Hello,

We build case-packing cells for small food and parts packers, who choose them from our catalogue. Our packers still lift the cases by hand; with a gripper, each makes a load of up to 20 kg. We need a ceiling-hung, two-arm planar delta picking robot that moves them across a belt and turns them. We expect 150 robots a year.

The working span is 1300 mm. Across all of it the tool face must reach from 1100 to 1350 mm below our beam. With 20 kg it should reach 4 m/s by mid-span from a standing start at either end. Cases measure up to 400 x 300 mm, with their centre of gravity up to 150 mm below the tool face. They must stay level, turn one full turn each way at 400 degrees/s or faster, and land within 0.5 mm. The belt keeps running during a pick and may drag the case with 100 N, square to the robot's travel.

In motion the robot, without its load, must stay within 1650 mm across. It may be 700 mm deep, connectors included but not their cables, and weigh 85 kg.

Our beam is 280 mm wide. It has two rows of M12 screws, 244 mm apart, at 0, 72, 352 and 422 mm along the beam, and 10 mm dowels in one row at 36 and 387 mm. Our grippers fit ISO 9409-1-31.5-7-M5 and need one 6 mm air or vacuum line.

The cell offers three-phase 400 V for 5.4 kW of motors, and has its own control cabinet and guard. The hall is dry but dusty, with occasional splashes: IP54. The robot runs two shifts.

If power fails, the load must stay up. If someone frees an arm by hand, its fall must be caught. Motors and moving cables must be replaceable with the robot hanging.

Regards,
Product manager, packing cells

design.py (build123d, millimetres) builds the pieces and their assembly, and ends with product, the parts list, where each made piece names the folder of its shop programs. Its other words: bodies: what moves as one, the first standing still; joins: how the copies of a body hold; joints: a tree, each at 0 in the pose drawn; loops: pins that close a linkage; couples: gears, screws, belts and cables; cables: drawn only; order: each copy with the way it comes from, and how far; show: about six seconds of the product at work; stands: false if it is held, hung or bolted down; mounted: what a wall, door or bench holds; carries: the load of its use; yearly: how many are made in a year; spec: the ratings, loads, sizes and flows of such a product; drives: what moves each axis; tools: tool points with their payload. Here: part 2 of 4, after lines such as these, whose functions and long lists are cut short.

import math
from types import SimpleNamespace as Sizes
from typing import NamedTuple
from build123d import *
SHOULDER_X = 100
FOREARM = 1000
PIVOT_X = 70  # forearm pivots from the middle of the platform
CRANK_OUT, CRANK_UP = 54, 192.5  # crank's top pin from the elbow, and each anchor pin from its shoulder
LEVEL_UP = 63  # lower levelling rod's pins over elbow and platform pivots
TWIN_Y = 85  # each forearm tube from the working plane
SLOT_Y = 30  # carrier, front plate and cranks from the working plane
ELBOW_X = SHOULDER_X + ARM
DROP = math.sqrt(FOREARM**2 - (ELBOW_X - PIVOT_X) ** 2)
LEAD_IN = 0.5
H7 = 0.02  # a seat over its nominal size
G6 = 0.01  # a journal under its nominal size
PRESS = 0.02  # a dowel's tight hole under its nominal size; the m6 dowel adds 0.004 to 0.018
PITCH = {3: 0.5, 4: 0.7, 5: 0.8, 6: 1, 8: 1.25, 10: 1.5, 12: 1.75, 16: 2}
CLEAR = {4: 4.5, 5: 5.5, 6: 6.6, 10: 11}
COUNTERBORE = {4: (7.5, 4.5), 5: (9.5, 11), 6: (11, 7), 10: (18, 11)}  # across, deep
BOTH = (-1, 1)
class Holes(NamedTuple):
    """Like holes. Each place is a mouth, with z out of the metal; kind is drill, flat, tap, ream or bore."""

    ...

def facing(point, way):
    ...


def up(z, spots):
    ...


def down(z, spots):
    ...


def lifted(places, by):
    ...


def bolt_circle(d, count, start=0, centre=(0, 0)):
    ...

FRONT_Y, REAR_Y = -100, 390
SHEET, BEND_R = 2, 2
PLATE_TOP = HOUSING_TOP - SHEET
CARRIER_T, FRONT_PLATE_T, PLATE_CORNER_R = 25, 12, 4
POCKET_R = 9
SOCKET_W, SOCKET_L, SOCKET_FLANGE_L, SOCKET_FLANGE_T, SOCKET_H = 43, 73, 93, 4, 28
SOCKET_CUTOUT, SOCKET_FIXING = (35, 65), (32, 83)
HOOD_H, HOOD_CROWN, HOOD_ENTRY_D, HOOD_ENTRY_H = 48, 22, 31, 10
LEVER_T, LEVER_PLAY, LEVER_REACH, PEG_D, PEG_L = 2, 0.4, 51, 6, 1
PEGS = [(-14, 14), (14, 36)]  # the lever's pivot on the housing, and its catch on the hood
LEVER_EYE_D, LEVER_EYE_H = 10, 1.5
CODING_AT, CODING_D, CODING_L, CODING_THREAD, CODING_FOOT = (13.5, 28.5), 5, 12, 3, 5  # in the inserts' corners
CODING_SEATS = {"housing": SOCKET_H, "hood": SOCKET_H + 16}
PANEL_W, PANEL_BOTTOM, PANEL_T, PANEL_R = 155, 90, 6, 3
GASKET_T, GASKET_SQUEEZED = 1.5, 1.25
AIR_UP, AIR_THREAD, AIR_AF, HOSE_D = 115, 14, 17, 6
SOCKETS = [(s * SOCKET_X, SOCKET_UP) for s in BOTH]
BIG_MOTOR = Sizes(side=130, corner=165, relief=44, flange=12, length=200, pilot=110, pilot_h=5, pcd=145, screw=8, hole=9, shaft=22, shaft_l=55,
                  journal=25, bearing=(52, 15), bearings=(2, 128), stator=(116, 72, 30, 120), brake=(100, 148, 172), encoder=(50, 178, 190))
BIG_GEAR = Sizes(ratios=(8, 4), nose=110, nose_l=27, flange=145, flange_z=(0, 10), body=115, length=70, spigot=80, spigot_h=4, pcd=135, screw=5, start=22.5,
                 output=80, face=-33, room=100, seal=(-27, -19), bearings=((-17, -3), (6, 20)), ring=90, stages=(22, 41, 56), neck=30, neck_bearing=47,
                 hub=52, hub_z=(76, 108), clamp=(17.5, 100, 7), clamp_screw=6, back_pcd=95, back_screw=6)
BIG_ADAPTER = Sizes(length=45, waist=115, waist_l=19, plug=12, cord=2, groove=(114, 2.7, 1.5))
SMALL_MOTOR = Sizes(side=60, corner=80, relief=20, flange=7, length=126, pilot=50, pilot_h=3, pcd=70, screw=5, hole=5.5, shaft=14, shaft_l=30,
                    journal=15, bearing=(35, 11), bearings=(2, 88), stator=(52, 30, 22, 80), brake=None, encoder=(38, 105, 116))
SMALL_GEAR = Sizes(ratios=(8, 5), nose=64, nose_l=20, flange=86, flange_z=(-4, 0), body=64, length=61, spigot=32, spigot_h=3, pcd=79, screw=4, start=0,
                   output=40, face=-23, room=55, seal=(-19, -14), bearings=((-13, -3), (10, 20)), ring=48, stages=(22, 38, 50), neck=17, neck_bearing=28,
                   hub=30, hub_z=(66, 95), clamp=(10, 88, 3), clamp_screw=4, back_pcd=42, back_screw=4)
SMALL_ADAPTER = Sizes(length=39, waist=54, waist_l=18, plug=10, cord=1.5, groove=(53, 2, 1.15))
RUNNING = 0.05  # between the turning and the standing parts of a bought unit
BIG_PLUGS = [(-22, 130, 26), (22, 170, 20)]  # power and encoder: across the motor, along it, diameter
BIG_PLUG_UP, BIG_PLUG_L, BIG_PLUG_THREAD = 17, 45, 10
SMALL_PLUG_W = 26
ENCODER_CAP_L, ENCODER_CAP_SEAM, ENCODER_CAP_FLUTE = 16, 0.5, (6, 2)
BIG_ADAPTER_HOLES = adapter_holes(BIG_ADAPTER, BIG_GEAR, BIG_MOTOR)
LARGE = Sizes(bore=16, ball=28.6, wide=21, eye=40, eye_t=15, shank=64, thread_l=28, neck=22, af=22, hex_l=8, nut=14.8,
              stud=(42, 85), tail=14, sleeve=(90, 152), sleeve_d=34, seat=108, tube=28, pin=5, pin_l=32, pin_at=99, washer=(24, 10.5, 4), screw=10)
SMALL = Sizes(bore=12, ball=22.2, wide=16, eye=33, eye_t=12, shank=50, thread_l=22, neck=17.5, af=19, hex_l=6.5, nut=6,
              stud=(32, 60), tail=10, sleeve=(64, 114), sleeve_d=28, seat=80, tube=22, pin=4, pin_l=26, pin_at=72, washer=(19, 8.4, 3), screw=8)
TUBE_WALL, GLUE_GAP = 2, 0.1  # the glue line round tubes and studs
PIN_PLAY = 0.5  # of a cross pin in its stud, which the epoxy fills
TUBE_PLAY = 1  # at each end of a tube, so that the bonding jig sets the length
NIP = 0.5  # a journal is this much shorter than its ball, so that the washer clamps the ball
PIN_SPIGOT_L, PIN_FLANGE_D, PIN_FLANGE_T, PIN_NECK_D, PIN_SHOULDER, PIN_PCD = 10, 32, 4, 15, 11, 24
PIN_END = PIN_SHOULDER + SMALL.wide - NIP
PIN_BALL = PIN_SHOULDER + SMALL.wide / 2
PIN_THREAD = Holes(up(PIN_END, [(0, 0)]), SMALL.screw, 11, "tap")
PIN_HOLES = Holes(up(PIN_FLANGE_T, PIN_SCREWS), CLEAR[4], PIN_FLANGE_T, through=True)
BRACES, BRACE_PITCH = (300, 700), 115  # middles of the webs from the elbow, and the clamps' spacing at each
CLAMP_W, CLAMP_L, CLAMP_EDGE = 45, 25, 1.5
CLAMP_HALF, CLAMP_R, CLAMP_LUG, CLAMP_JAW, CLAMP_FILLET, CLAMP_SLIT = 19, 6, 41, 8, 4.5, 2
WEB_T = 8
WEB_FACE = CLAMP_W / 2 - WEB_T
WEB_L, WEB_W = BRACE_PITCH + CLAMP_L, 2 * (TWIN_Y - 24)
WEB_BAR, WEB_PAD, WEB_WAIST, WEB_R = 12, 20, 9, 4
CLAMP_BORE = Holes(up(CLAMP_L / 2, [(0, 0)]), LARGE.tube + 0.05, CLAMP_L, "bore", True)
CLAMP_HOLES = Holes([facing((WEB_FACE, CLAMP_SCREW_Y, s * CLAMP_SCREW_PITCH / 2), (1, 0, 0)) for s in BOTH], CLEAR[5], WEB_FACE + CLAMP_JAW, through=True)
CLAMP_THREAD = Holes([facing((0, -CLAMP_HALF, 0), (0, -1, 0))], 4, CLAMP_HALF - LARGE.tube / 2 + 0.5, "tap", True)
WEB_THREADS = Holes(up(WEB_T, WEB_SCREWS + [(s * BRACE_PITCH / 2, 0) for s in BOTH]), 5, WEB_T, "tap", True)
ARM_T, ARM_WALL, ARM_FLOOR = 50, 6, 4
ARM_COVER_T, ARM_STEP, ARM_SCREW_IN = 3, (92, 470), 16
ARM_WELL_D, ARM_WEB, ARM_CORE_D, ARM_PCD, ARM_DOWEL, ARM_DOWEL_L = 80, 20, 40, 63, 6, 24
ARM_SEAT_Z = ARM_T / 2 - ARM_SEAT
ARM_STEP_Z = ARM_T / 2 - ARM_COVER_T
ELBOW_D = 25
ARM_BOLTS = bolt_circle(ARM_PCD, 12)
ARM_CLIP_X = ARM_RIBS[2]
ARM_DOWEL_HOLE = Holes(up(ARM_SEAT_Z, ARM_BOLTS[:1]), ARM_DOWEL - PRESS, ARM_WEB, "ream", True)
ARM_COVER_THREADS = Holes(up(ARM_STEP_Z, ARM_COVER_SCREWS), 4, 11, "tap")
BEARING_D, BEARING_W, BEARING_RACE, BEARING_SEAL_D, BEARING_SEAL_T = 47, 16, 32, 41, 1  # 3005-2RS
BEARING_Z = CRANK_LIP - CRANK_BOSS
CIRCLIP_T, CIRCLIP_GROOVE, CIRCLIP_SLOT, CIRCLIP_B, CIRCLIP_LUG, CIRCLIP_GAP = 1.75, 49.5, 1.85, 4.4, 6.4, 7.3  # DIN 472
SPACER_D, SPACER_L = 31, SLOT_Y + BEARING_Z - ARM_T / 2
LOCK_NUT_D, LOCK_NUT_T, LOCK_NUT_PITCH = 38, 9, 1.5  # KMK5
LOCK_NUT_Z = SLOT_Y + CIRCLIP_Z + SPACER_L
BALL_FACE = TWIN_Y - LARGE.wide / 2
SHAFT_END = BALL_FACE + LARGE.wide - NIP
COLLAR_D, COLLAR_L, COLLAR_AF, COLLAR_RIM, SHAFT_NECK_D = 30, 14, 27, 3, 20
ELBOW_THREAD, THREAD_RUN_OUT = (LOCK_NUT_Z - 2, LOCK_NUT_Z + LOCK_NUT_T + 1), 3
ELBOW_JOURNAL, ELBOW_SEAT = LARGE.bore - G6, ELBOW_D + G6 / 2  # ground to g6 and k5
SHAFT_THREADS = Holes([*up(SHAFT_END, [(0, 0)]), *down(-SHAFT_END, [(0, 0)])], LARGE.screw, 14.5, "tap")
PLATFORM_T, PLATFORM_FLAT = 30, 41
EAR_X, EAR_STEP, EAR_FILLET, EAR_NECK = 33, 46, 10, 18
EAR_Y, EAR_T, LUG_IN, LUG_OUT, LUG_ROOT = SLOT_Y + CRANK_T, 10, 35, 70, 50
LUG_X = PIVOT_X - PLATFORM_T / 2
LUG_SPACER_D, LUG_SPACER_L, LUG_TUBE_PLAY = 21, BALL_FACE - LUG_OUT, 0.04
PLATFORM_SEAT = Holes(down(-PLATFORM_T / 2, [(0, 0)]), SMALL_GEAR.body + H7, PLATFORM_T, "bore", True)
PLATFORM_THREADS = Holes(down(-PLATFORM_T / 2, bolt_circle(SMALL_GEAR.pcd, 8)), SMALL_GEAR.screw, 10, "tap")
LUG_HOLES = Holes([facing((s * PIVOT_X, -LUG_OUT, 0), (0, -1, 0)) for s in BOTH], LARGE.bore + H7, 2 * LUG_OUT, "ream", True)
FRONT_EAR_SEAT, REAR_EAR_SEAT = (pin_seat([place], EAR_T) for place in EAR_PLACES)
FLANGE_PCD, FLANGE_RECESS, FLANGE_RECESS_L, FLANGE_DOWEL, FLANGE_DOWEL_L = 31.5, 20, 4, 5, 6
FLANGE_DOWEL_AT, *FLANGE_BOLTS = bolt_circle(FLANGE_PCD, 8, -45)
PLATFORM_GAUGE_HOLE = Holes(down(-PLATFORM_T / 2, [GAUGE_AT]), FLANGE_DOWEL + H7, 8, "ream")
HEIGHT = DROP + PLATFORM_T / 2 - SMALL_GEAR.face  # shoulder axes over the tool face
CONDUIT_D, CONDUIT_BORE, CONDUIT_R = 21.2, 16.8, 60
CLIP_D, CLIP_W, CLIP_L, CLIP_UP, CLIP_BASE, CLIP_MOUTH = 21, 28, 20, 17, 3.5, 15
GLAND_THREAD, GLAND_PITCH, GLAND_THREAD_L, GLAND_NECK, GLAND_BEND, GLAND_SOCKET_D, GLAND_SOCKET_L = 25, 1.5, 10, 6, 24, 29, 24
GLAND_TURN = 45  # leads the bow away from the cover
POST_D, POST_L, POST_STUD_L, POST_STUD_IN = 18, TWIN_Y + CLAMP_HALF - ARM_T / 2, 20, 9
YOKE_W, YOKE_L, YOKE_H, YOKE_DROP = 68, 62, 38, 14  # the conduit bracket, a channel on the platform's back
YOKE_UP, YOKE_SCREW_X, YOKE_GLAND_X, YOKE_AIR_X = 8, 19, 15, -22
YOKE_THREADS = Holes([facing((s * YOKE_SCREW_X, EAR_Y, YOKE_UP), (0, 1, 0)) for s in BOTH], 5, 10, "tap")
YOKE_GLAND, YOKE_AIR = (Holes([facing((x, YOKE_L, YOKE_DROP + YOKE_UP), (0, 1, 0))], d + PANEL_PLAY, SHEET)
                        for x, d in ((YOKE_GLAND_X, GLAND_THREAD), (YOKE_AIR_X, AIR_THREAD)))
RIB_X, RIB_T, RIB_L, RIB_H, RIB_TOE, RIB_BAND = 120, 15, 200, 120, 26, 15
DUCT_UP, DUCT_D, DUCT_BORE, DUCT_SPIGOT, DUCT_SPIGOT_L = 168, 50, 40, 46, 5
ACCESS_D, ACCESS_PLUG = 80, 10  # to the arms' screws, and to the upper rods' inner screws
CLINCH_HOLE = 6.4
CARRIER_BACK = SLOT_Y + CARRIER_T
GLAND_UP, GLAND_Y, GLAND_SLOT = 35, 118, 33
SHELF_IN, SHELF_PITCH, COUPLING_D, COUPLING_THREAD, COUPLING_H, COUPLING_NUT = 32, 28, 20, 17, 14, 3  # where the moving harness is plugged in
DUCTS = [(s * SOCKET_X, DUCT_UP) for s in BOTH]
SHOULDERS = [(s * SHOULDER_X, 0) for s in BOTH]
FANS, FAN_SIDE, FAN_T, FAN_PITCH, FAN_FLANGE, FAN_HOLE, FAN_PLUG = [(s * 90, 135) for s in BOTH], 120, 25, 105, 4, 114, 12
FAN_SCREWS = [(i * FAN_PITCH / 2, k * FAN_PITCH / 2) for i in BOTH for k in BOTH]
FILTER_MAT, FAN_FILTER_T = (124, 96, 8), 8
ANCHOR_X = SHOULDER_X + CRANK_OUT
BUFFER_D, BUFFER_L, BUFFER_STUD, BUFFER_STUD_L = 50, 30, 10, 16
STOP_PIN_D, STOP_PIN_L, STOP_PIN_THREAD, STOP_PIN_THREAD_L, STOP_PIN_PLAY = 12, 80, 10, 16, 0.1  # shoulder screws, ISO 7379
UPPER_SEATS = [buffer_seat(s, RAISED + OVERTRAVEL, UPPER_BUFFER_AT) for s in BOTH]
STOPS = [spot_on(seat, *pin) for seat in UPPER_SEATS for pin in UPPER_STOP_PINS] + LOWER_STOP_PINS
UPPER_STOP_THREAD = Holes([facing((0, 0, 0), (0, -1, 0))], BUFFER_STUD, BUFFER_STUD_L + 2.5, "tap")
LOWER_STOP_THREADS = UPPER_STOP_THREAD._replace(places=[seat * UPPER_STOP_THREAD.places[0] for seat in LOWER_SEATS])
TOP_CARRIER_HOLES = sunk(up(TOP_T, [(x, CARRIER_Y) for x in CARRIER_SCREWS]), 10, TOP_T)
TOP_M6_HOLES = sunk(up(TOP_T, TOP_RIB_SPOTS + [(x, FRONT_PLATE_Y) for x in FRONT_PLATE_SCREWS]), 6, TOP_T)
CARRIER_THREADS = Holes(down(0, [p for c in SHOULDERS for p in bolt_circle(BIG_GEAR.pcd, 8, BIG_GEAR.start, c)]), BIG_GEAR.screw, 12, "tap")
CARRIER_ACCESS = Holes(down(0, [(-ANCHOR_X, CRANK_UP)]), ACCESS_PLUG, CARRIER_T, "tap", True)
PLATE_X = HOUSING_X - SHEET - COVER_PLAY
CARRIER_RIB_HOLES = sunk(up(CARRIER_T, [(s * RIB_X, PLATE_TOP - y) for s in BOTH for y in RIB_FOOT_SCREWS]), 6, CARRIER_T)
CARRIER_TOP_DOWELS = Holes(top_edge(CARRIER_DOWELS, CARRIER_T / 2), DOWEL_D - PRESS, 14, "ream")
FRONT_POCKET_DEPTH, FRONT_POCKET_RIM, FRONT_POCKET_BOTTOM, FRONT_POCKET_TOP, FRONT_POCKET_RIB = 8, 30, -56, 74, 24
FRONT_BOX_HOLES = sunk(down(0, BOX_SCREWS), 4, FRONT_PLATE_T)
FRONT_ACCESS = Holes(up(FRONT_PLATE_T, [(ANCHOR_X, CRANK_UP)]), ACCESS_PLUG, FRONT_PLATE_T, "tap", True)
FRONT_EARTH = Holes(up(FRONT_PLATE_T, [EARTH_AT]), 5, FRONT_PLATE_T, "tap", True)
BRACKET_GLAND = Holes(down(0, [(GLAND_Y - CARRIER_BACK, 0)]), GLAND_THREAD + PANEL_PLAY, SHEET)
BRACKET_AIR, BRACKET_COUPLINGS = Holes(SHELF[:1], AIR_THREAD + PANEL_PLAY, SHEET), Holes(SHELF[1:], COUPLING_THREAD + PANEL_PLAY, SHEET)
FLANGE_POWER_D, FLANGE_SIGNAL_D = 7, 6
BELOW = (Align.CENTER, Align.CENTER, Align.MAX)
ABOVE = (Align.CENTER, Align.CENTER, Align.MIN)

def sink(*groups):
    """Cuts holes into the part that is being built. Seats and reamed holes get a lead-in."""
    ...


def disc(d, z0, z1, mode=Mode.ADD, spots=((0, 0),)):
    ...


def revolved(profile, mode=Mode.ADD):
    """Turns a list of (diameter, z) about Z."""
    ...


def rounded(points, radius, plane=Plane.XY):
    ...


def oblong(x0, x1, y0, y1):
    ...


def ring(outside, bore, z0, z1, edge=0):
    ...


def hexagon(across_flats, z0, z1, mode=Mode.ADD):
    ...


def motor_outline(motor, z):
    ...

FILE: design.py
def elbow_shaft_profiles(to_grind=0):
    """From each end to the collar: the crank's side, then the plain side."""
    journal, seat, collar = ELBOW_JOURNAL + 2 * to_grind, ELBOW_SEAT + 2 * to_grind, -ARM_T / 2
    end = [(ELBOW_JOURNAL - 2 * LEAD_IN, SHAFT_END), (journal, SHAFT_END - LEAD_IN - to_grind), (journal, BALL_FACE), (SHAFT_NECK_D, BALL_FACE)]
    start, stop = ELBOW_THREAD
    crank_side = end + [(SHAFT_NECK_D, stop), (ELBOW_D - 2, stop), (ELBOW_D, stop - 1), (ELBOW_D, start - THREAD_RUN_OUT),
                        (seat, start - THREAD_RUN_OUT - 0.1), (seat, collar), (COLLAR_D, collar)]
    cone = (COLLAR_D - SHAFT_NECK_D) / 2
    plain_side = [(d, -z) for d, z in end] + [(SHAFT_NECK_D, collar - COLLAR_L - cone), (COLLAR_D, collar - COLLAR_L), (COLLAR_D, collar)]
    return crank_side, plain_side


def make_elbow_shaft():
    crank_side, plain_side = elbow_shaft_profiles()
    with BuildPart() as shaft:
        revolved([(0, SHAFT_END), *crank_side, *plain_side[-2::-1], (0, -SHAFT_END)])
        with Locations(*[(0, s * (COLLAR_AF + COLLAR_D) / 2, -ARM_T / 2 - COLLAR_RIM) for s in BOTH]):
            Box(COLLAR_D, COLLAR_D, 2 * COLLAR_L, align=BELOW, mode=Mode.SUBTRACT)  # spanner flats
        sink(SHAFT_THREADS)
    return shaft.part


RING_EDGE = 0.3
ELBOW_SPACER = (SPACER_D, ELBOW_D + 0.1, SPACER_L)
LUG_SPACER = (LUG_SPACER_D, LARGE.bore + 0.1, LUG_SPACER_L)
LUG_TUBE = (LUG_SPACER_D, LARGE.bore + 0.5, 2 * LUG_IN - LUG_TUBE_PLAY)


def turned_ring(outside, bore, length):
    return ring(outside, bore, 0, length, RING_EDGE)


def make_elbow_spacer():
    return turned_ring(*ELBOW_SPACER)


def make_lug_spacer():
    return turned_ring(*LUG_SPACER)


def make_lug_tube():
    """Stands between two lugs, so that the shaft's screws clamp solid metal and don't bend them"""
    return turned_ring(*LUG_TUBE)


def make_large_washer():
    return turned_ring(*LARGE.washer)


def make_small_washer():
    return turned_ring(*SMALL.washer)


def pin_profiles():
    """From each end to the flange: the journal's side, then the spigot's."""
    d = SMALL.bore - G6
    journal = [(d - 2 * LEAD_IN, PIN_END), (d, PIN_END - LEAD_IN), (d, PIN_SHOULDER), (PIN_NECK_D, PIN_SHOULDER), (PIN_NECK_D, PIN_FLANGE_T),
               (PIN_FLANGE_D, PIN_FLANGE_T), (PIN_FLANGE_D, 0)]
    return journal, [(d - 2 * LEAD_IN, -PIN_SPIGOT_L), (d, LEAD_IN - PIN_SPIGOT_L), (d, 0), (PIN_FLANGE_D, 0)]


def make_levelling_pin():
    journal, spigot = pin_profiles()
    with BuildPart() as pin:
        revolved([(0, PIN_END), *journal, *spigot[-2::-1], (0, -PIN_SPIGOT_L)])
        sink(PIN_THREAD, PIN_HOLES)
    return pin.part


# ================================================================ rods (z from the ball's centre along the rod)
def sleeve_cross_hole(rod):
    return Holes([facing((0, -rod.sleeve_d / 2, rod.pin_at), (0, -1, 0))], rod.pin - PRESS, rod.sleeve_d, "ream", True)


def stud_cross_hole(rod):
    return Holes([facing((0, -rod.tail / 2, rod.pin_at), (0, -1, 0))], rod.pin + PIN_PLAY, rod.tail, through=True)


def sleeve_profiles(rod):
    """The outside, the tube's seat and the stud's bore."""
    (start, end), seat, tail = rod.sleeve, rod.tube + 2 * GLUE_GAP, rod.tail + H7
    outside = [(rod.sleeve_d - 2 * LEAD_IN, end), (rod.sleeve_d, end - LEAD_IN), (rod.sleeve_d, start + LEAD_IN), (rod.sleeve_d - 2 * LEAD_IN, start)]
    return outside, [(seat + 2 * LEAD_IN, end), (seat, end - LEAD_IN), (seat, rod.seat), (tail, rod.seat)], [(tail + 2 * LEAD_IN, start),
            (tail, start + LEAD_IN)]


def sleeve(rod):
    outside, seat, bore = sleeve_profiles(rod)
    with BuildPart() as part:
        revolved([*outside, *bore, *seat[::-1]])
        sink(sleeve_cross_hole(rod))
    return part.part


def stud_profiles(rod):
    """From each end to the shoulder: the thread's side, then the tail's."""
    start, shoulder, end, tail, lead = rod.stud[0], rod.sleeve[0], rod.seat - 1, rod.tail - 2 * GLUE_GAP, 0.7 * PITCH[rod.bore]
    thread = [(rod.bore - 2 * lead, start), (rod.bore, start + lead), (rod.bore, shoulder)]
    return thread, [(tail - 2 * LEAD_IN, end), (tail, end - LEAD_IN), (tail, shoulder), (rod.bore, shoulder)]


def stud(rod):
    thread, tail = stud_profiles(rod)
    with BuildPart() as part:
        revolved([(0, thread[0][1]), *thread, *tail[-2::-1], (0, tail[0][1])])
        sink(stud_cross_hole(rod))
    return part.part


def make_large_sleeve():
    return sleeve(LARGE)


def make_small_sleeve():
    return sleeve(SMALL)


def make_large_stud():
    return stud(LARGE)


def make_small_stud():
    return stud(SMALL)


def make_left_hand_stud():
    """With the right-hand stud at the other end, turning a levelling rod sets its length"""
    return stud(SMALL)


def clamp_outline():
    half, lug_root = CLAMP_W / 2, CLAMP_HALF + CLAMP_FILLET
    with BuildSketch() as outline:
        Polygon((-half, -CLAMP_HALF), (half, -CLAMP_HALF), (half, CLAMP_HALF), (WEB_FACE, CLAMP_HALF), (WEB_FACE, CLAMP_LUG),
                (-CLAMP_JAW, CLAMP_LUG), (-CLAMP_JAW, lug_root), (-half, CLAMP_HALF / 2), align=None)
        fillet(outline.vertices().filter_by(lambda v: v.Y < CLAMP_HALF and abs(v.X) == half), CLAMP_R)
        fillet(outline.vertices().filter_by(lambda v: (v.X, v.Y) in ((WEB_FACE, CLAMP_HALF), (-CLAMP_JAW, lug_root))), CLAMP_FILLET)
        fillet(outline.vertices().filter_by(lambda v: v.Y == CLAMP_LUG or (v.X, v.Y) == (half, CLAMP_HALF)), 2 * CLAMP_EDGE)
    return outline.sketch


def make_brace_clamp():
    with BuildPart() as clamp:
        extrude(clamp_outline(), CLAMP_L / 2, both=True)
        chamfer([e for e in clamp.edges() if abs(e.center().Z) > CLAMP_L / 4], CLAMP_EDGE)
        sink(CLAMP_BORE, CLAMP_HOLES, CLAMP_THREAD)
        Box(CLAMP_SLIT, 2 * CLAMP_LUG, CLAMP_L, align=(Align.CENTER, Align.MIN, Align.CENTER), mode=Mode.SUBTRACT)
    return clamp.part


def web_face():
    """Two cross bars and an X between them, with a pad under each clamp."""
    x, y, bar = WEB_L / 2, WEB_W / 2, BRACE_PITCH / 2
    quarter = [(bar + WEB_BAR / 2, y - WEB_PAD - WEB_BAR), (x, y - WEB_PAD), (x, y), (x - CLAMP_L, y)]
    half = [(a, -b) for a, b in quarter[::-1]] + quarter + [(0, WEB_WAIST)]
    window = [(WEB_WAIST, 0), (bar - WEB_BAR / 2, WEB_PAD - y - WEB_R), (bar - WEB_BAR / 2, y - WEB_PAD + WEB_R)]
    with BuildSketch() as face:
        add(rounded(half + [(-a, -b) for a, b in half], WEB_R))
        for side in BOTH:
            add(rounded([(side * a, b) for a, b in window], WEB_R), mode=Mode.SUBTRACT)
    return face.sketch


def make_brace_web():
    with BuildPart() as web:
        extrude(web_face(), WEB_T)
        sink(WEB_THREADS)
    return web.part


# ================================================================ platform
def platform_plan():
    far = PIVOT_X + PLATFORM_T / 2
    quarter = [(LUG_ROOT, LUG_IN), (far, LUG_IN), (far, LUG_OUT), (LUG_X, LUG_OUT), (PLATFORM_FLAT, EAR_Y)]
    half = [(x, -y) for x, y in quarter[::-1]] + quarter
    with BuildSketch() as plan:
        Polygon(*half, *[(-x, -y) for x, y in half], align=None)
        fillet(plan.vertices().filter_by(lambda v: abs(v.X) in (LUG_ROOT, PLATFORM_FLAT)), POCKET_R)
    return plan.sketch


def platform_elevation():
    """Lugs, plate and ear, seen from the front."""
    top, fillet_r = PLATFORM_T / 2, POCKET_R
    with BuildSketch() as side:
        with BuildLine():
            Line((0, -top), (PIVOT_X, -top))
            ThreePointArc((PIVOT_X, -top), (PIVOT_X + top, 0), (PIVOT_X, top))
            Line((PIVOT_X, top), (EAR_X + EAR_FILLET, top))
            RadiusArc((EAR_X + EAR_FILLET, top), (EAR_X, top + EAR_FILLET), EAR_FILLET)
            Polyline((EAR_X, top + EAR_FILLET), (EAR_X, EAR_STEP), (EAR_NECK + fillet_r, EAR_STEP))
            RadiusArc((EAR_NECK + fillet_r, EAR_STEP), (EAR_NECK, EAR_STEP + fillet_r), fillet_r)
            Line((EAR_NECK, EAR_STEP + fillet_r), (EAR_NECK, LEVEL_UP))
            RadiusArc((EAR_NECK, LEVEL_UP), (0, LEVEL_UP + EAR_NECK), -EAR_NECK)
            mirror(about=Plane.YZ)
        make_face()
    return side.sketch


def make_platform():
    with BuildPart() as platform:
        extrude(platform_plan(), PLATFORM_T / 2, both=True)
        with Locations(*[(0, s * (EAR_Y - EAR_T / 2), 0) for s in BOTH]):
            Box(2 * (EAR_X + EAR_FILLET), EAR_T, LEVEL_UP + EAR_NECK + 1, align=ABOVE)
        with BuildSketch(Plane.XZ):
            add(platform_elevation())
        extrude(amount=TWIN_Y, both=True, mode=Mode.INTERSECT)
        sink(PLATFORM_SEAT, PLATFORM_THREADS, LUG_HOLES, *FRONT_EAR_SEAT, *REAR_EAR_SEAT, PLATFORM_GAUGE_HOLE, YOKE_THREADS)
    return platform.part


def make_platform_shaft():
    """Ground shafting, 16 h6; its two screws clamp balls, spacers, lugs and tube together"""
    with BuildPart() as shaft:
        Cylinder(LARGE.bore / 2, 2 * SHAFT_END)
        chamfer(shaft.edges().filter_by(GeomType.CIRCLE), LEAD_IN)
        sink(SHAFT_THREADS)
    return shaft.part


# ================================================================ bought: servo motors (z from the flange face to the rear)
def servo_rooms(motor):
    """What the frame leaves free inside, as (diameter, from, to)."""
    (outer, wide), (front, rear) = motor.bearing, motor.bearings
    rooms = [(motor.journal + 1, -motor.pilot_h, motor.encoder[1]), (outer, front, front + wide), (outer, rear, rear + wide),
             (motor.stator[0], front + wide, rear)]
    rooms.append((motor.encoder[0] + 6, motor.encoder[1], motor.length - 3))
    return rooms + ([motor.brake] if motor.brake else [])


def servo_frame(motor):
    with BuildPart() as frame:
        extrude(motor_outline(motor, 0), motor.length)
        for turn in range(0, 360, 90):
            with Locations(Rot(0, 0, turn) * Pos(motor.relief, motor.relief, motor.flange)):
                Box(motor.side, motor.side, motor.length, align=Align.MIN, mode=Mode.SUBTRACT)  # room for the screws
        disc(motor.pilot, -motor.pilot_h, 0)
        disc(motor.hole, 0, motor.flange, Mode.SUBTRACT, bolt_circle(motor.pcd, 4, 45))
        for room in servo_rooms(motor):
            disc(*room, Mode.SUBTRACT)
    return frame.part


def big_plug_place(across, along):
    return Pos(across, BIG_MOTOR.side / 2 + BIG_PLUG_UP, along - BIG_PLUG_UP) * Rot(180, 0, 0)


def make_shoulder_motor_frame():
    with BuildPart() as frame:
        add(servo_frame(BIG_MOTOR))
        for across, along, d in BIG_PLUGS:
            with Locations((across, BIG_MOTOR.side / 2, along)):
                Box(d, BIG_PLUG_UP + d / 2, 2 * BIG_PLUG_UP, align=(Align.CENTER, Align.MIN, Align.CENTER))
            with Locations(big_plug_place(across, along)):
                Cylinder((d - 3) / 2, BIG_PLUG_THREAD, align=ABOVE)
    return frame.part


def make_flange_motor_frame():
    """The encoder's cap stands off by a seam, and has a flute beside each corner."""
    motor, (wide, deep) = SMALL_MOTOR, ENCODER_CAP_FLUTE
    cap = motor.length - ENCODER_CAP_L
    with BuildPart() as frame:
        add(servo_frame(motor))
        with BuildSketch(Plane.XY.offset(cap)):
            Rectangle(motor.side, motor.side)
            Rectangle(motor.side - 2 * ENCODER_CAP_SEAM, motor.side - 2 * ENCODER_CAP_SEAM, mode=Mode.SUBTRACT)
        extrude(amount=-ENCODER_CAP_SEAM, mode=Mode.SUBTRACT)
        with Locations((0, 0, cap)), GridLocations(motor.side - deep, 2 * motor.relief - wide, 2, 2):
            Box(deep, wide, ENCODER_CAP_L, align=ABOVE, mode=Mode.SUBTRACT)
    return frame.part


def make_servo_stator(motor):
    outside, bore, start, end = motor.stator
    head = (start - motor.bearings[0] - motor.bearing[1]) / 2
    with BuildPart() as stator:
        disc(outside, start, end)
        disc(0.9 * outside, start - head, end + head)  # winding heads
        disc(bore, start - head, end + head, Mode.SUBTRACT)
    return stator.part


def make_servo_rotor(motor):
    (_, bore, start, end), (front, rear) = motor.stator, motor.bearings
    with BuildPart() as rotor:
        disc(motor.shaft, -motor.shaft_l, 0)
        chamfer(rotor.edges().group_by(Axis.Z)[0], LEAD_IN)
        disc(motor.journal - RUNNING, 0, motor.encoder[1] - 1)
        disc(motor.journal + 5, front + motor.bearing[1] + RUNNING, rear - RUNNING)
        disc(bore - 1, start, end)  # magnets
        disc(9 - RUNNING, end, motor.encoder[2] - 2)
    return rotor.part


def make_servo_bearing(motor):
    return ring(motor.bearing[0], motor.journal, 0, motor.bearing[1], RING_EDGE)


def make_servo_brake(motor):
    return ring(motor.brake[0], motor.journal + 0.5, *motor.brake[1:], 1)


def make_servo_encoder(motor):
    return ring(motor.encoder[0], 9, *motor.encoder[1:])


def make_encoder_board(motor):
    d, _, z = motor.encoder
    with BuildPart() as board:
        disc(d, z, z + 1.6)
        with Locations(*up(z + 1.6, bolt_circle(d / 2, 3))):
            Box(7, 7, 1.5, align=ABOVE)
    return board.part


def make_round_plug(d, cable):
    with BuildPart() as plug:
        revolved([(d - 3, 0), (d, 0), (d, 18), (d - 4, 20), (d - 4, BIG_PLUG_L - 8), (cable + 3, BIG_PLUG_L), (cable + 0.5, BIG_PLUG_L),
                  (cable + 0.5, BIG_PLUG_L - 10), (0, BIG_PLUG_L - 10), (0, BIG_PLUG_THREAD + 1), (d - 3, BIG_PLUG_THREAD + 1)])
    return plug.part


def make_flat_plug(along, long, high):
    with BuildPart() as plug:
        with Locations((0, SMALL_MOTOR.side / 2, along)):
            Box(SMALL_PLUG_W, high, long, align=(Align.CENTER, Align.MIN, Align.CENTER))
        fillet(plug.edges().filter_by(Axis.X).group_by(Axis.Y)[-1], 2)
    return plug.part


# ================================================================ bought: two-stage planetary reducers; gears are drawn at their pitch circles
def back_threads(gear):
    return Holes(up(gear.length, bolt_circle(gear.back_pcd, 4)), gear.back_screw, 2 * gear.back_screw + 2, "tap")


CARRIER_PLATE, SEAL_GRIP = 3, 0.8
OUTPUT_DOWEL_DEPTH = 8  # the shoulder output's 6 H7 dowel hole, as in ISO 9409-1 on a pitch circle of 63
SHOULDER_OUTPUT_THREADS = Holes(down(BIG_GEAR.face, ARM_BOLTS[1:]), 6, 12, "tap")
FLANGE_OUTPUT_THREADS = Holes(down(SMALL_GEAR.face, FLANGE_BOLTS), 5, 8, "tap")


def make_reducer_housing(gear):
    with BuildPart() as housing:
        disc(gear.nose, -gear.nose_l, 0)
        chamfer(housing.edges().group_by(Axis.Z)[0], LEAD_IN)
        disc(gear.flange, *gear.flange_z)
        disc(gear.body, 0, gear.length)
        disc(gear.spigot, gear.length, gear.length + gear.spigot_h)
        chamfer(housing.edges().group_by(Axis.Z)[-1], LEAD_IN)
        disc(gear.room, -gear.nose_l, gear.bearings[1][1], Mode.SUBTRACT)
        disc(gear.ring, 0, gear.stages[2] + 1, Mode.SUBTRACT)  # ring gear
        disc(gear.neck_bearing, 0, gear.length + gear.spigot_h, Mode.SUBTRACT)
        disc(CLEAR[gear.screw], *gear.flange_z, Mode.SUBTRACT, bolt_circle(gear.pcd, 8, gear.start))
        sink(back_threads(gear))
    return housing.part


def sun(gear, ratio):
    return gear.ring / (ratio - 1)


def planet_carrier(gear, ratio, start, end):
    planet = (gear.ring - sun(gear, ratio)) / 2
    disc(gear.ring - 4, start, start + CARRIER_PLATE)
    disc(planet - 0.4, start + CARRIER_PLATE, end, spots=bolt_circle(gear.ring - planet, 3))


def reducer_output(gear):
    disc(gear.output, gear.face, gear.stages[0])
    chamfer(edges().group_by(Axis.Z)[0], LEAD_IN)
    disc(gear.output + 6, gear.bearings[0][1] + RUNNING, gear.bearings[1][0] - RUNNING)  # shoulder between the bearings
    planet_carrier(gear, gear.ratios[1], gear.stages[0], gear.stages[1] - 0.5)


def make_shoulder_reducer_output():
    with BuildPart() as output:
        reducer_output(BIG_GEAR)
        sink(SHOULDER_OUTPUT_THREADS)
        disc(ARM_DOWEL + H7, BIG_GEAR.face, BIG_GEAR.face + OUTPUT_DOWEL_DEPTH, Mode.SUBTRACT, ARM_BOLTS[:1])
    return output.part

def make_flange_reducer_output():
    with BuildPart() as output:
        reducer_output(SMALL_GEAR)
        sink(FLANGE_OUTPUT_THREADS)
        disc(FLANGE_RECESS + H7, SMALL_GEAR.face, SMALL_GEAR.face + FLANGE_RECESS_L, Mode.SUBTRACT)
        disc(FLANGE_DOWEL + H7, SMALL_GEAR.face, SMALL_GEAR.face + FLANGE_DOWEL_L, Mode.SUBTRACT, [FLANGE_DOWEL_AT])
    return output.part


def make_reducer_stage(gear):
    """The first stage's planets on their carrier, with the second stage's sun."""
    with BuildPart() as stage:
        planet_carrier(gear, gear.ratios[0], *gear.stages[1:])
        disc(sun(gear, gear.ratios[1]), gear.stages[0] + CARRIER_PLATE + 2 * RUNNING, gear.stages[1])
    return stage.part


def clamp_screw_place(gear):
    across, along, seat = gear.clamp
    return facing((across, seat, along), (0, 1, 0))


def clamp_thread(gear):
    return Holes(lifted([clamp_screw_place(gear)], -gear.clamp[2] - LEAD_IN), gear.clamp_screw, gear.hub / 3, "tap", True)


def make_reducer_input(gear, adapter, motor):
    """The first sun, on a slit hub that grips the motor's shaft."""
    start, end = gear.hub_z
    with BuildPart() as shaft:
        disc(sun(gear, gear.ratios[0]), gear.stages[1] + CARRIER_PLATE + 2 * RUNNING, gear.stages[2] + 1)
        disc(gear.neck - RUNNING, gear.stages[2] + 1, start)
        disc(gear.neck + 3, gear.stages[2] + 1, gear.stages[2] + 3 - RUNNING)  # the shoulders on each side of its bearing
        disc(gear.neck + 3, gear.length + gear.spigot_h - 1 + RUNNING, start)
        disc(gear.hub, start, end)
        disc(motor.shaft, gear.length + adapter.length - motor.shaft_l - 1, end, Mode.SUBTRACT)
        with Locations((0, 0, end)):
            Box(gear.hub, 2 * LEAD_IN, end - start - 4, align=(Align.MIN, Align.CENTER, Align.MAX), mode=Mode.SUBTRACT)
        with Locations(clamp_screw_place(gear)):
            Cylinder(COUNTERBORE[gear.clamp_screw][0] / 2, gear.hub, align=ABOVE, mode=Mode.SUBTRACT)
            Cylinder(CLEAR[gear.clamp_screw] / 2, gear.clamp[2], align=BELOW, mode=Mode.SUBTRACT)
        sink(clamp_thread(gear))
    return shaft.part


def make_output_bearing(gear):
    start, end = gear.bearings[0]
    return ring(gear.room, gear.output + RUNNING, 0, end - start, RING_EDGE)


def make_input_bearing(gear):
    return ring(gear.neck_bearing, gear.neck, gear.stages[2] + 3, gear.length + gear.spigot_h - 1, RING_EDGE)


def make_output_seal(gear):
    (start, end), inside = gear.seal, gear.output - SEAL_GRIP
    with BuildPart() as seal:
        revolved([(inside + 2, start), (gear.room, start), (gear.room, end), (gear.room - 3, end), (gear.room - 3, start + 1.5),
                  (inside + 4, start + 1.5), (inside + 3, end - 1), (inside, end - 1), (inside, start + 1.5)])
    return seal.part


# ================================================================ bought: rod ends, tubes, bearings and buffers
def make_rod_end(rod):
    with BuildPart() as body:
        Cylinder(rod.eye / 2, rod.eye_t, rotation=(90, 0, 0))
        fillet(body.edges().filter_by(GeomType.CIRCLE), 2)
        neck = rod.eye / 2 - 3
        revolved([(0, neck), (rod.eye_t - 1, neck), (rod.neck - 3, neck + 6), (rod.neck, rod.shank - 2 * rod.hex_l),
                  (rod.neck, rod.shank - rod.hex_l), (0, rod.shank - rod.hex_l)])
        hexagon(rod.af + 0.1, rod.shank - rod.hex_l, rod.shank)
        disc(rod.bore, rod.shank - rod.thread_l, rod.shank, Mode.SUBTRACT)
        Sphere(rod.ball / 2 + 0.03, mode=Mode.SUBTRACT)
    return body.part


def make_rod_end_ball(rod):
    with BuildPart() as ball:
        Sphere(rod.ball / 2)
        Box(rod.ball, rod.wide, rod.ball, mode=Mode.INTERSECT)
        Cylinder(rod.bore / 2, rod.wide, rotation=(90, 0, 0), mode=Mode.SUBTRACT)
    return ball.part


def make_tube(rod, centres):
    return ring(rod.tube, rod.tube - 2 * TUBE_WALL, rod.seat + TUBE_PLAY, centres - rod.seat - TUBE_PLAY)


def make_inner_ring():
    return ring(BEARING_RACE, ELBOW_D, 0, BEARING_W)


def make_outer_ring():
    """With its two rows of balls"""
    with BuildPart() as outer:
        add(ring(BEARING_D, BEARING_RACE + 0.4, 0, BEARING_W, RING_EDGE))
        for z in (0, BEARING_W - 1.5 * BEARING_SEAL_T):
            disc(BEARING_SEAL_D, z, z + 1.5 * BEARING_SEAL_T, Mode.SUBTRACT)
    return outer.part


def make_bearing_seal():
    return ring(BEARING_SEAL_D, BEARING_RACE - 0.2, 0, BEARING_SEAL_T)


def make_circlip():
    outer = CIRCLIP_GROOVE / 2
    with BuildPart() as clip:
        with BuildSketch():
            Circle(outer)
            with Locations((0, -0.2 * CIRCLIP_B)):
                Circle(outer - 0.8 * CIRCLIP_B, mode=Mode.SUBTRACT)
            with Locations((0, CIRCLIP_LUG / 2 + 1 - outer)):
                Rectangle(CIRCLIP_GAP + 10, CIRCLIP_LUG - 1)
            Circle(outer, mode=Mode.INTERSECT)
            Rectangle(CIRCLIP_GAP, 2 * outer, align=(Align.CENTER, Align.MAX), mode=Mode.SUBTRACT)
            with Locations(*[(s * (CIRCLIP_GAP / 2 + 2.5), CIRCLIP_LUG / 2 + 1 - outer) for s in BOTH]):
                Circle(1.25, mode=Mode.SUBTRACT)
        extrude(amount=CIRCLIP_T)
    return clip.part


def make_lock_nut():
    with BuildPart() as nut:
        revolved([(ELBOW_D, 0), (BEARING_RACE, 0), (LOCK_NUT_D, 1.7), (LOCK_NUT_D, LOCK_NUT_T), (ELBOW_D, LOCK_NUT_T)])
        with PolarLocations(LOCK_NUT_D / 2, 4):
            Box(4, 5, LOCK_NUT_T, align=ABOVE, mode=Mode.SUBTRACT)
    return nut.part


def make_buffer():
    """With its bonded steel plate and stud as one piece"""
    with BuildPart() as buffer:
        disc(BUFFER_D, 0, BUFFER_L)
        fillet(buffer.edges().group_by(Axis.Z)[-1], 3)
        revolved([*shank(BUFFER_STUD, BUFFER_STUD_L), (0, 0)])
    return buffer.part


def make_access_cap():
    """Its rib is 0.5 over the hole all round, and gives on the way in."""
    wall, rim_t, deep = 1.5, 1.5, FRONT_PLATE_T - FRONT_POCKET_DEPTH
    with BuildPart() as cap:
        revolved([(0, rim_t), (ACCESS_D + 6, rim_t), (ACCESS_D + 6, 0), (ACCESS_D, 0), (ACCESS_D, -deep), (ACCESS_D + 1, -deep),
                  (ACCESS_D - 1, -deep - 2), (ACCESS_D - 2 * wall, -deep - 2), (ACCESS_D - 2 * wall, 0), (0, 0)])
    return cap.part


def make_o_ring(adapter):
    with BuildPart() as seal:
        Torus((adapter.groove[0] + adapter.cord) / 2, adapter.cord / 2)
    return seal.part


# ================================================================ bought: connectors and fittings
CODING_SPOTS = [(s * CODING_AT[0], s * CODING_AT[1]) for s in BOTH]
CODING_THREADS = {part: Holes(way(CODING_SEATS[part], CODING_SPOTS), CODING_THREAD, CODING_FOOT + 1, "tap") for part, way in (("housing", up), ("hood", down))}


def add_pegs(along, high):
    with Locations((0, along, high)):
        Cylinder(PEG_D / 2, SOCKET_W + 2 * PEG_L, rotation=(0, 90, 0))


def make_socket():
    with BuildPart() as socket:
        with BuildSketch():
            RectangleRounded(SOCKET_W, SOCKET_FLANGE_L, 4)
            with GridLocations(*SOCKET_FIXING, 2, 2):
                Circle(CLEAR[4] / 2, mode=Mode.SUBTRACT)
        extrude(amount=SOCKET_FLANGE_T)
        with BuildSketch():
            RectangleRounded(SOCKET_W, SOCKET_L, 4)
        extrude(amount=SOCKET_H)
        with BuildSketch(Plane.XY.offset(-PANEL_T - 4)):
            RectangleRounded(SOCKET_CUTOUT[0] - 1, SOCKET_CUTOUT[1] - 1, PANEL_R)  # the contact insert
        extrude(amount=PANEL_T + 4 + SOCKET_H + 14)
        with Locations(*CODING_THREADS["housing"].places):
            Box(CODING_D + 3, CODING_D + 3, HOOD_H, align=ABOVE, mode=Mode.SUBTRACT)
        sink(CODING_THREADS["housing"])
        add_pegs(*PEGS[0])
    return socket.part


def make_hood():
    top = SOCKET_H + HOOD_H
    with BuildPart() as hood:
        with BuildSketch(Plane.XY.offset(SOCKET_H)):
            Rectangle(SOCKET_W, SOCKET_L)
        extrude(amount=HOOD_H)
        fillet(hood.edges().filter_by(Axis.X).group_by(Axis.Z)[-1], HOOD_CROWN)
        fillet([e for e in hood.edges() if abs(e.center().X) > SOCKET_W / 4 and e.center().Z > SOCKET_H + 1], 4)
        add_pegs(*PEGS[1])
        disc(HOOD_ENTRY_D, top - 5, top + HOOD_ENTRY_H)
        chamfer(hood.edges().group_by(Axis.Z)[-1], 1)
        with BuildSketch(Plane.XY.offset(SOCKET_H)):
            RectangleRounded(SOCKET_CUTOUT[0] - 0.6, SOCKET_CUTOUT[1] - 0.6, PANEL_R)
        extrude(amount=CODING_SEATS["hood"] - SOCKET_H, mode=Mode.SUBTRACT)
        sink(CODING_THREADS["hood"])
    return hood.part


def make_locking_lever():
    inner, heel, toe = SOCKET_W / 2 + LEVER_PLAY, SOCKET_L / 2 + 1.5, -SOCKET_L / 2
    cheek = [(toe, 7), (-4, 7), (heel + 5, 32), (heel + 5, 46), (6, 43), (toe, 18)]
    with BuildPart() as lever:
        for side in BOTH:
            with BuildSketch(Plane.YZ.offset(side * inner)):
                add(rounded(cheek, 3))
            extrude(amount=side * LEVER_T)
            with BuildSketch(Plane.YZ.offset(side * inner)):
                with Locations(*PEGS):
                    Circle(LEVER_EYE_D / 2)
            extrude(amount=side * (LEVER_T + LEVER_EYE_H))
        with Locations(*[(0, along, high) for along, high in PEGS]):
            Cylinder(PEG_D / 2 + 0.1, 2 * SOCKET_W, rotation=(0, 90, 0), mode=Mode.SUBTRACT)
        with BuildSketch(Plane.XY.offset(37)) as grip:
            Polygon(*oblong(-inner - LEVER_T, inner + LEVER_T, heel, LEVER_REACH), align=None)
            fillet(grip.vertices().group_by(Axis.Y)[-1], 11)
        extrude(amount=7)
    return lever.part


def make_coding_pin():
    with BuildPart() as pin:
        revolved([*shank(CODING_THREAD, CODING_FOOT), (CODING_D, 0), (CODING_D, CODING_L), (0, CODING_L)])
        hexagon(2.5, CODING_L - 3, CODING_L, Mode.SUBTRACT)
    return pin.part


def make_bulkhead_union():
    with BuildPart() as union:
        hexagon(AIR_AF, 0, 5)
        disc(AIR_THREAD, -PANEL_T - 6, 0)
        disc(HOSE_D + 5, -PANEL_T - 9, 9)
        disc(HOSE_D + 0.2, -PANEL_T - 9, 9, Mode.SUBTRACT)
    return union.part


def gland_neck():
    disc(GLAND_THREAD, -GLAND_THREAD_L, 0)
    disc(GLAND_SLOT - 1, 0, 2)
    hexagon(27, 2, GLAND_NECK)
    disc(CONDUIT_BORE, -GLAND_THREAD_L, GLAND_NECK, Mode.SUBTRACT)


def gland_socket(place):
    with Locations(place):
        Cylinder(GLAND_SOCKET_D / 2, GLAND_SOCKET_L, align=ABOVE)
        Cylinder(CONDUIT_D / 2 + 0.1, GLAND_SOCKET_L, align=ABOVE, mode=Mode.SUBTRACT)


GLAND_OUTLET = Pos(GLAND_BEND, 0, GLAND_NECK) * Rot(0, GLAND_TURN, 0) * Pos(-GLAND_BEND, 0, 0)


def make_elbow_gland():
    with BuildPart() as gland:
        gland_neck()
        with BuildSketch(Plane.XY.offset(GLAND_NECK)):
            Circle(GLAND_THREAD / 2)
            Circle(CONDUIT_BORE / 2, mode=Mode.SUBTRACT)
        revolve(axis=Axis((GLAND_BEND, 0, GLAND_NECK), (0, 1, 0)), revolution_arc=GLAND_TURN)
        gland_socket(GLAND_OUTLET)
    return gland.part


def make_straight_gland():
    with BuildPart() as gland:
        gland_neck()
        gland_socket(Pos(0, 0, GLAND_NECK))
    return gland.part


COUPLING_PLUG_Z = SHEET + COUPLING_NUT + 1  # under the shelf's top


def make_coupling_socket():
    with BuildPart() as socket:
        disc(COUPLING_THREAD, -COUPLING_PLUG_Z - BIG_PLUG_THREAD, 0)
        hexagon(COUPLING_D + 1, 0, 3)
        disc(COUPLING_D - 2, 3, COUPLING_H)
        disc(FLANGE_POWER_D + 0.5, COUPLING_H - 8, COUPLING_H, Mode.SUBTRACT)
    return socket.part


def make_grommet(lines):
    """Slit from the rim to each hole, so that it goes round finished leads; the slits are left out"""
    with BuildPart() as grommet:
        revolved([(0, -14), (DUCT_BORE - 1, -14), (DUCT_BORE + 0.6, -12), (DUCT_BORE + 0.6, 0), (DUCT_SPIGOT, 0), (DUCT_SPIGOT, 2), (0, 2)])
        for across, high, d in lines.values():
            disc(d, -14, 2, Mode.SUBTRACT, [(-across, high)])
    return grommet.part


def make_filter_mat():
    """Keeps dust and splashes out of the outlets while the fans stand"""
    with BuildPart() as mat:
        Box(*FILTER_MAT, align=ABOVE)
    return mat.part


def make_fan_filter():
    """Its mat is changed from outside; frame and mat as one piece"""
    with BuildPart() as fan_filter:
        with BuildSketch():
            RectangleRounded(FAN_SIDE, FAN_SIDE, 6)
        extrude(amount=FAN_FILTER_T)
        disc(FAN_SIDE - 6, FAN_FILTER_T - 2, FAN_FILTER_T, Mode.SUBTRACT)
        disc(CLEAR[4], 0, FAN_FILTER_T, Mode.SUBTRACT, FAN_SCREWS)
    return fan_filter.part


def make_fan():
    """Frame, rotor and plug as one piece, with flat blades"""
    duct, hub = FAN_SIDE - 4.4, 42
    with BuildPart() as fan:
        with BuildSketch(Plane.XY, Plane.XY.offset(FAN_T - FAN_FLANGE)):
            RectangleRounded(FAN_SIDE, FAN_SIDE, 6)
        extrude(amount=FAN_FLANGE)
        disc(FAN_SIDE - 0.4, 0, FAN_T)
        with Locations((FAN_SIDE / 2 - 2, 0, FAN_T / 2)):
            Box(FAN_PLUG + 2, 8, 6, align=(Align.MIN, Align.CENTER, Align.CENTER))  # plug
        disc(duct, 0, FAN_T, Mode.SUBTRACT)
        disc(4.3, 0, FAN_T, Mode.SUBTRACT, FAN_SCREWS)
        with PolarLocations(duct / 4 + 1, 4, 45):
            Box(duct / 2, 4, 3, align=ABOVE)  # struts
        disc(hub, 0, FAN_T - 0.5)
        with Locations((0, 0, 14)), PolarLocations((hub + duct) / 4 - 2, 7):
            Box((duct - hub) / 2 - 1, 22, 1.2, rotation=(45, 0, 0))
    return fan.part


def make_cable_clip():
    """The conduit runs along y; it snaps in over the screw, and a rib of the clip sits in its corrugation."""
    with BuildPart() as clip:
        with BuildSketch(Plane.XZ):
            Rectangle(CLIP_L, CLIP_UP, align=(Align.CENTER, Align.MIN))
            with Locations((0, CLIP_UP)):
                Circle(CLIP_W / 2)
                Circle(CLIP_D / 2, mode=Mode.SUBTRACT)
                Rectangle(CLIP_MOUTH, CLIP_W, align=(Align.CENTER, Align.MIN), mode=Mode.SUBTRACT)
        extrude(amount=CLIP_L / 2, both=True)
        disc(CLEAR[4], 0, CLIP_BASE, Mode.SUBTRACT)
        disc(8.5, CLIP_BASE, CLIP_UP, Mode.SUBTRACT)
    return clip.part


TERMINAL_T, TERMINAL_L, TERMINAL_D = 1, 21, 6.6
WIRE_UP = TERMINAL_D / 2 + 0.1


def make_ring_terminal():
    with BuildPart() as terminal:
        disc(9.5, 0, TERMINAL_T)
        Box(12, 5, TERMINAL_T, align=(Align.MIN, Align.CENTER, Align.MIN))
        with Locations(facing((TERMINAL_L, 0, WIRE_UP), (1, 0, 0))):
            Cylinder(TERMINAL_D / 2, 13, align=BELOW)
            Cylinder(2.1, 8, align=BELOW, mode=Mode.SUBTRACT)
        disc(5.3, 0, TERMINAL_T, Mode.SUBTRACT)
    return terminal.part


# ================================================================ bought: fasteners
CAP_HEADS = {4: (7, 3), 5: (8.5, 4), 6: (10, 5), 8: (13, 6), 10: (16, 8)}  # head, key
BUTTON_HEADS = {4: (7.6, 2.2, 2.5), 5: (9.5, 2.75, 3), 8: (14, 4.4, 5), 10: (17.5, 5.5, 6)}  # head, height, key


def shank(d, length):
    return [(0, -length), (d - 1, -length), (d, 0.5 - length), (d, 0)]


def make_cap_screw(d, length):
    head, key = CAP_HEADS[d]
    with BuildPart() as screw:
        revolved([*shank(d, length), (head, 0), (head, 0.9 * d), (head - 0.2 * d, d), (0, d)])
        hexagon(key, 0.45 * d, d, Mode.SUBTRACT)
    return screw.part


def make_button_screw(d, length):
    head, high, key = BUTTON_HEADS[d]
    with BuildPart() as screw:
        with BuildSketch(Plane.XZ):
            with BuildLine():
                Polyline((0.3 * d + 1, high), (0, high), *[(a / 2, z) for a, z in shank(d, length)], (head / 2, 0), (head / 2, 0.15 * high))
                RadiusArc((head / 2, 0.15 * high), (0.3 * d + 1, high), -0.6 * head)
            make_face()
        revolve(axis=Axis.Z)
        hexagon(key, 0.4 * high, high, Mode.SUBTRACT)
    return screw.part


def make_set_screw(d, length):
    with BuildPart() as screw:
        revolved([*shank(d, length), (0, 0)])
        hexagon(d / 2, -0.39 * length, 0, Mode.SUBTRACT)
    return screw.part


def make_nut(d, across_flats, high):
    with BuildPart() as nut:
        corner, bevel = across_flats / math.cos(math.radians(30)), 0.06 * across_flats
        revolved([(d, 0), (across_flats - 0.2, 0), (corner + 0.2, bevel), (corner + 0.2, high - bevel), (across_flats - 0.2, high), (d, high)])
        hexagon(across_flats, 0, high, Mode.INTERSECT)
    return nut.part


def make_clinch_nut():
    with BuildPart() as nut:
        revolved([(5, -0.9), (CLINCH_HOLE, -0.9), (CLINCH_HOLE, 0), (8.7, 0), (8.7, 2), (5, 2)])
    return nut.part


def make_shoulder_screw():
    d, end, head, high, neck = STOP_PIN_D - 0.03, -STOP_PIN_L, 18, 8, 3
    thread = [(a, z + end - neck) for a, z in shank(STOP_PIN_THREAD, STOP_PIN_THREAD_L - neck)]
    with BuildPart() as screw:
        revolved([*thread, (7.9, end - neck), (7.9, end), (d, end), (d, 0), (head, 0), (head, high - 1), (head - 2, high), (0, high)])
        hexagon(6, high - 5, high, Mode.SUBTRACT)
    return screw.part


def make_dowel(d, length):
    with BuildPart() as dowel:
        disc(d, 0, length)
        chamfer(dowel.edges().filter_by(GeomType.CIRCLE), d / 10)
    return dowel.part


# ================================================================ places; of a pair, the left one comes first
BASE = Pos(0, 0, HEIGHT)
SIDES = [BASE, BASE * Rot(0, 0, 180)]  # the right linkage is the left one, turned about the vertical


def frame_at(origin, x_dir, z_dir):
    return Plane(origin, x_dir, z_dir).location


def to_front(y, x=0, z=0):
    return frame_at((x, y, z), (1, 0, 0), (0, -1, 0))


def to_rear(y, x=0, z=0):
    return frame_at((x, y, z), (-1, 0, 0), (0, 1, 0))


def on(parents, places, by=0):
    return [parent * place * Pos(0, 0, by) for parent in parents for place in places]


def rod_ends(start, end):
    """The frames of a rod's two ends, at its start and then at its end."""
    ways = [(Vector(start), Vector(end) - Vector(start)), (Vector(end), Vector(start) - Vector(end))]
    return [frame_at(origin, Vector(0, 1, 0).cross(way), way) for origin, way in ways]


TOP = [BASE * Pos(0, 0, PLATE_TOP)]
CARRIER = [BASE * to_front(SLOT_Y + CARRIER_T)]
FRONT_PLATE = [BASE * to_front(-SLOT_Y)]
FRONT_COVER = [BASE * to_rear(FRONT_Y)]
REAR = [BASE * to_front(REAR_Y)]
PANEL = [BASE * to_front(FRONT_Y - GASKET_SQUEEZED)]
HALF_TURN = Rot(0, 0, 180)
GEARS = [BASE * to_rear(CARRIER_BACK, s * SHOULDER_X) * HALF_TURN for s in BOTH]  # the clamps' key holes face down, where a driver has room
ADAPTERS = lifted(GEARS, BIG_GEAR.length)
MOTORS = on(ADAPTERS, [HALF_TURN], BIG_ADAPTER.length)
ARMS = [BASE * frame_at((s * SHOULDER_X, 0, 0), (s, 0, 0), (0, 1, 0)) for s in BOTH]
ELBOWS = on(SIDES, [to_front(0, -ELBOW_X)])
CRANKS = lifted(ELBOWS, SLOT_Y)
PLATFORM = [BASE * Pos(0, 0, -DROP)]
WRIST_GEAR = on(PLATFORM, [Rot(0, 0, 90)], -PLATFORM_T / 2)
WRIST_ADAPTER = lifted(WRIST_GEAR, SMALL_GEAR.length)
WRIST_MOTOR = on(WRIST_ADAPTER, [HALF_TURN], SMALL_ADAPTER.length)
PLATFORM_SHAFTS = on(SIDES, [to_front(0, -PIVOT_X, -DROP)])

UPPER_Y, LOWER_Y = PIN_BALL - SLOT_Y, -EAR_Y - PIN_BALL
ANCHOR, CRANK_TOP_AT = (-ANCHOR_X, UPPER_Y, CRANK_UP), (-ELBOW_X - CRANK_OUT, UPPER_Y, CRANK_UP)
CRANK_INNER_AT, EAR_AT = (PIVOT_X - ELBOW_X, LOWER_Y, LEVEL_UP), (0, LOWER_Y, LEVEL_UP - DROP)
PINS = on(SIDES, [to_rear(y, x, z) for x, y, z in (ANCHOR, CRANK_TOP_AT)] + [to_front(y, x, z) for x, y, z in (CRANK_INNER_AT, EAR_AT)], -PIN_BALL)
LARGE_ENDS = on(SIDES, [end for s in BOTH for end in rod_ends((-ELBOW_X, s * TWIN_Y, 0), (-PIVOT_X, s * TWIN_Y, -DROP))])
SMALL_ENDS = on(SIDES, rod_ends(ANCHOR, CRANK_TOP_AT) + rod_ends(CRANK_INNER_AT, EAR_AT))

ELBOW, ALONG = Vector(-ELBOW_X, 0, 0), Vector(ELBOW_X - PIVOT_X, 0, -DROP) / FOREARM
OUTWARD = Vector(ALONG.Z, 0, -ALONG.X)
STATIONS = [brace + s * BRACE_PITCH / 2 for brace in BRACES for s in BOTH]
CLAMPS = on(SIDES, [frame_at(ELBOW + ALONG * at + (0, s * TWIN_Y, 0), OUTWARD, OUTWARD.cross(Vector(0, -s, 0))) for s in BOTH for at in STATIONS])
FLIP = Rot(180, 0, 0)
POST = on(ARMS[:1], [Pos(ARM_CLIP_X, 0, ARM_T / 2) * Rot(0, 0, 90)])
CLIPS = lifted(POST, POST_L) + on(CLAMPS[4:8], [frame_at((0, -CLAMP_HALF, 0), (1, 0, 0), (0, -1, 0))])
CONNECTORS = on(PANEL, up(PANEL_T, SOCKETS))
BRACKET = [BASE * frame_at((-PLATE_X, CARRIER_BACK, GLAND_UP), (0, 1, 0), (1, 0, 0))]
YOKE = on(PLATFORM, [Pos(0, EAR_Y, -YOKE_DROP)])
GLANDS = on(BRACKET, BRACKET_GLAND.places) + on(YOKE, [to_rear(YOKE_L, YOKE_GLAND_X, YOKE_DROP + YOKE_UP)])
UNIONS = on(BRACKET, BRACKET_AIR.places) + on(YOKE, YOKE_AIR.places)
COUPLINGS = on(BRACKET, BRACKET_COUPLINGS.places)
FAN = on(REAR, [Pos(*FANS[0], SHEET), Pos(*FANS[1], SHEET) * HALF_TURN])  # their plugs face each other
UPPER_STOPS, LOWER_STOP = on([BASE * to_front(0)], UPPER_SEATS), [BASE * to_front(0)]
TERMINAL = on(FRONT_PLATE, [FRONT_EARTH.places[0] * HALF_TURN])
SHAFT_WASHERS = on(ELBOWS + PLATFORM_SHAFTS, SHAFT_THREADS.places, NIP)
PIN_WASHERS = lifted(PINS, PIN_END + NIP)
ON_CRANKS, ON_PLATFORM = [1, 2, 5, 6], [3, 7]


def pick(places, numbers):
    return [places[k] for k in numbers]


def drive_places(axis, gears, adapters, motors, gear, adapter, motor, holes):
    """The parts of an axis's motor and reducer, and what joins them."""
    return {
        f"{axis} reducer housing": gears,
        f"{axis} reducer stage": gears,
        f"{axis} reducer input": gears,
        f"{axis} reducer output bearing": on(gears, up(gear.bearings[0][0], [(0, 0)]) + up(gear.bearings[1][0], [(0, 0)])),
        f"{axis} reducer input bearing": gears,
        f"{axis} reducer seal": gears,
        f"{axis} clamp screw": on(gears, [clamp_screw_place(gear)]),
        f"{axis} adapter": adapters,
        f"{axis} adapter screw": on(adapters, holes.reducer[1].places),
        f"{axis} adapter plug": on(adapters, holes.key.places),
        f"{axis} O-ring": lifted(motors, -adapter.groove[2] / 2),
        f"{axis} motor frame": motors,
        f"{axis} motor stator": motors,
        f"{axis} motor rotor": motors,
        f"{axis} motor bearing": on(motors, [Pos(0, 0, z) for z in motor.bearings]),
        f"{axis} motor encoder": motors,
        f"{axis} encoder board": motors,
        f"{axis} motor screw": on(motors, up(motor.flange, bolt_circle(motor.pcd, 4, 45))),
    }


AT = {
    "Top plate": TOP,
    "Drive carrier": CARRIER,
    "Carrier screw": on(TOP, TOP_CARRIER_HOLES[1].places),
    "Carrier dowel": on(CARRIER, CARRIER_TOP_DOWELS.places, -CARRIER_TOP_DOWELS.depth),
    "Rib": [BASE * frame_at((s * RIB_X, SLOT_Y + CARRIER_T, PLATE_TOP), (0, 1, 0), (1, 0, 0)) for s in BOTH],
    "Top screw": on(TOP, TOP_M6_HOLES[1].places),
    "Rib screw": on(CARRIER, CARRIER_RIB_HOLES[1].places),
    "Front plate": FRONT_PLATE,
    "Cable duct": [BASE * to_front(0, x, z) for x, z in DUCTS],
    "Upper stop block": UPPER_STOPS,
    "Lower stop block": LOWER_STOP,
    "Stop pin": on(FRONT_PLATE, up(FRONT_PLATE_T, STOPS)),
    "Buffer": on(UPPER_STOPS, UPPER_STOP_THREAD.places) + on(LOWER_STOP, LOWER_STOP_THREADS.places),
    "Connector box": lifted(FRONT_PLATE, FRONT_PLATE_T),
    "Box screw": on(FRONT_PLATE, FRONT_BOX_HOLES[1].places),
    "Power grommet": [BASE * to_rear(CARRIER_BACK, *DUCTS[0])],
    "Signal grommet": [BASE * to_rear(CARRIER_BACK, *DUCTS[1])],
    "Access cap": on(FRONT_PLATE, up(FRONT_PLATE_T - FRONT_POCKET_DEPTH, SHOULDERS)),
    "Access plug": on(CARRIER, CARRIER_ACCESS.places) + on(FRONT_PLATE, FRONT_ACCESS.places),
    **drive_places("Shoulder", GEARS, ADAPTERS, MOTORS, BIG_GEAR, BIG_ADAPTER, BIG_MOTOR, BIG_ADAPTER_HOLES),
    "Shoulder reducer output": [GEARS[0] * HALF_TURN, GEARS[1]],
    "Shoulder reducer screw": on(CARRIER, CARRIER_THREADS.places, BIG_GEAR.flange_z[1]),
    "Shoulder motor brake": MOTORS,
    "Shoulder power plug": on(MOTORS, [big_plug_place(*BIG_PLUGS[0][:2])]),
    "Shoulder encoder plug": on(MOTORS, [big_plug_place(*BIG_PLUGS[1][:2])]),
    "Upper arm": ARMS,
    "Arm cover": lifted(ARMS, ARM_STEP_Z),
    "Arm cover screw": on(ARMS, ARM_COVER_THREADS.places, ARM_COVER_T)[1:],  # the first thread takes the post
    "Clip post": POST,
    "Post stud": lifted(POST, POST_STUD_IN),
    "Arm screw": on(ARMS, down(ARM_SEAT_Z - ARM_WEB, ARM_BOLTS[1:])),
    "Arm dowel": on(ARMS, ARM_DOWEL_HOLE.places, -ARM_DOWEL_HOLE.depth),
    "Elbow shaft": ELBOWS,
    "Elbow spacer": on(ELBOWS, [Pos(0, 0, ARM_T / 2), Pos(0, 0, LOCK_NUT_Z - SPACER_L)]),
    "Lock nut": lifted(ELBOWS, LOCK_NUT_Z),
    "Bell crank": CRANKS,
    "Crank bearing inner": lifted(CRANKS, BEARING_Z),
    "Crank bearing outer": lifted(CRANKS, BEARING_Z),
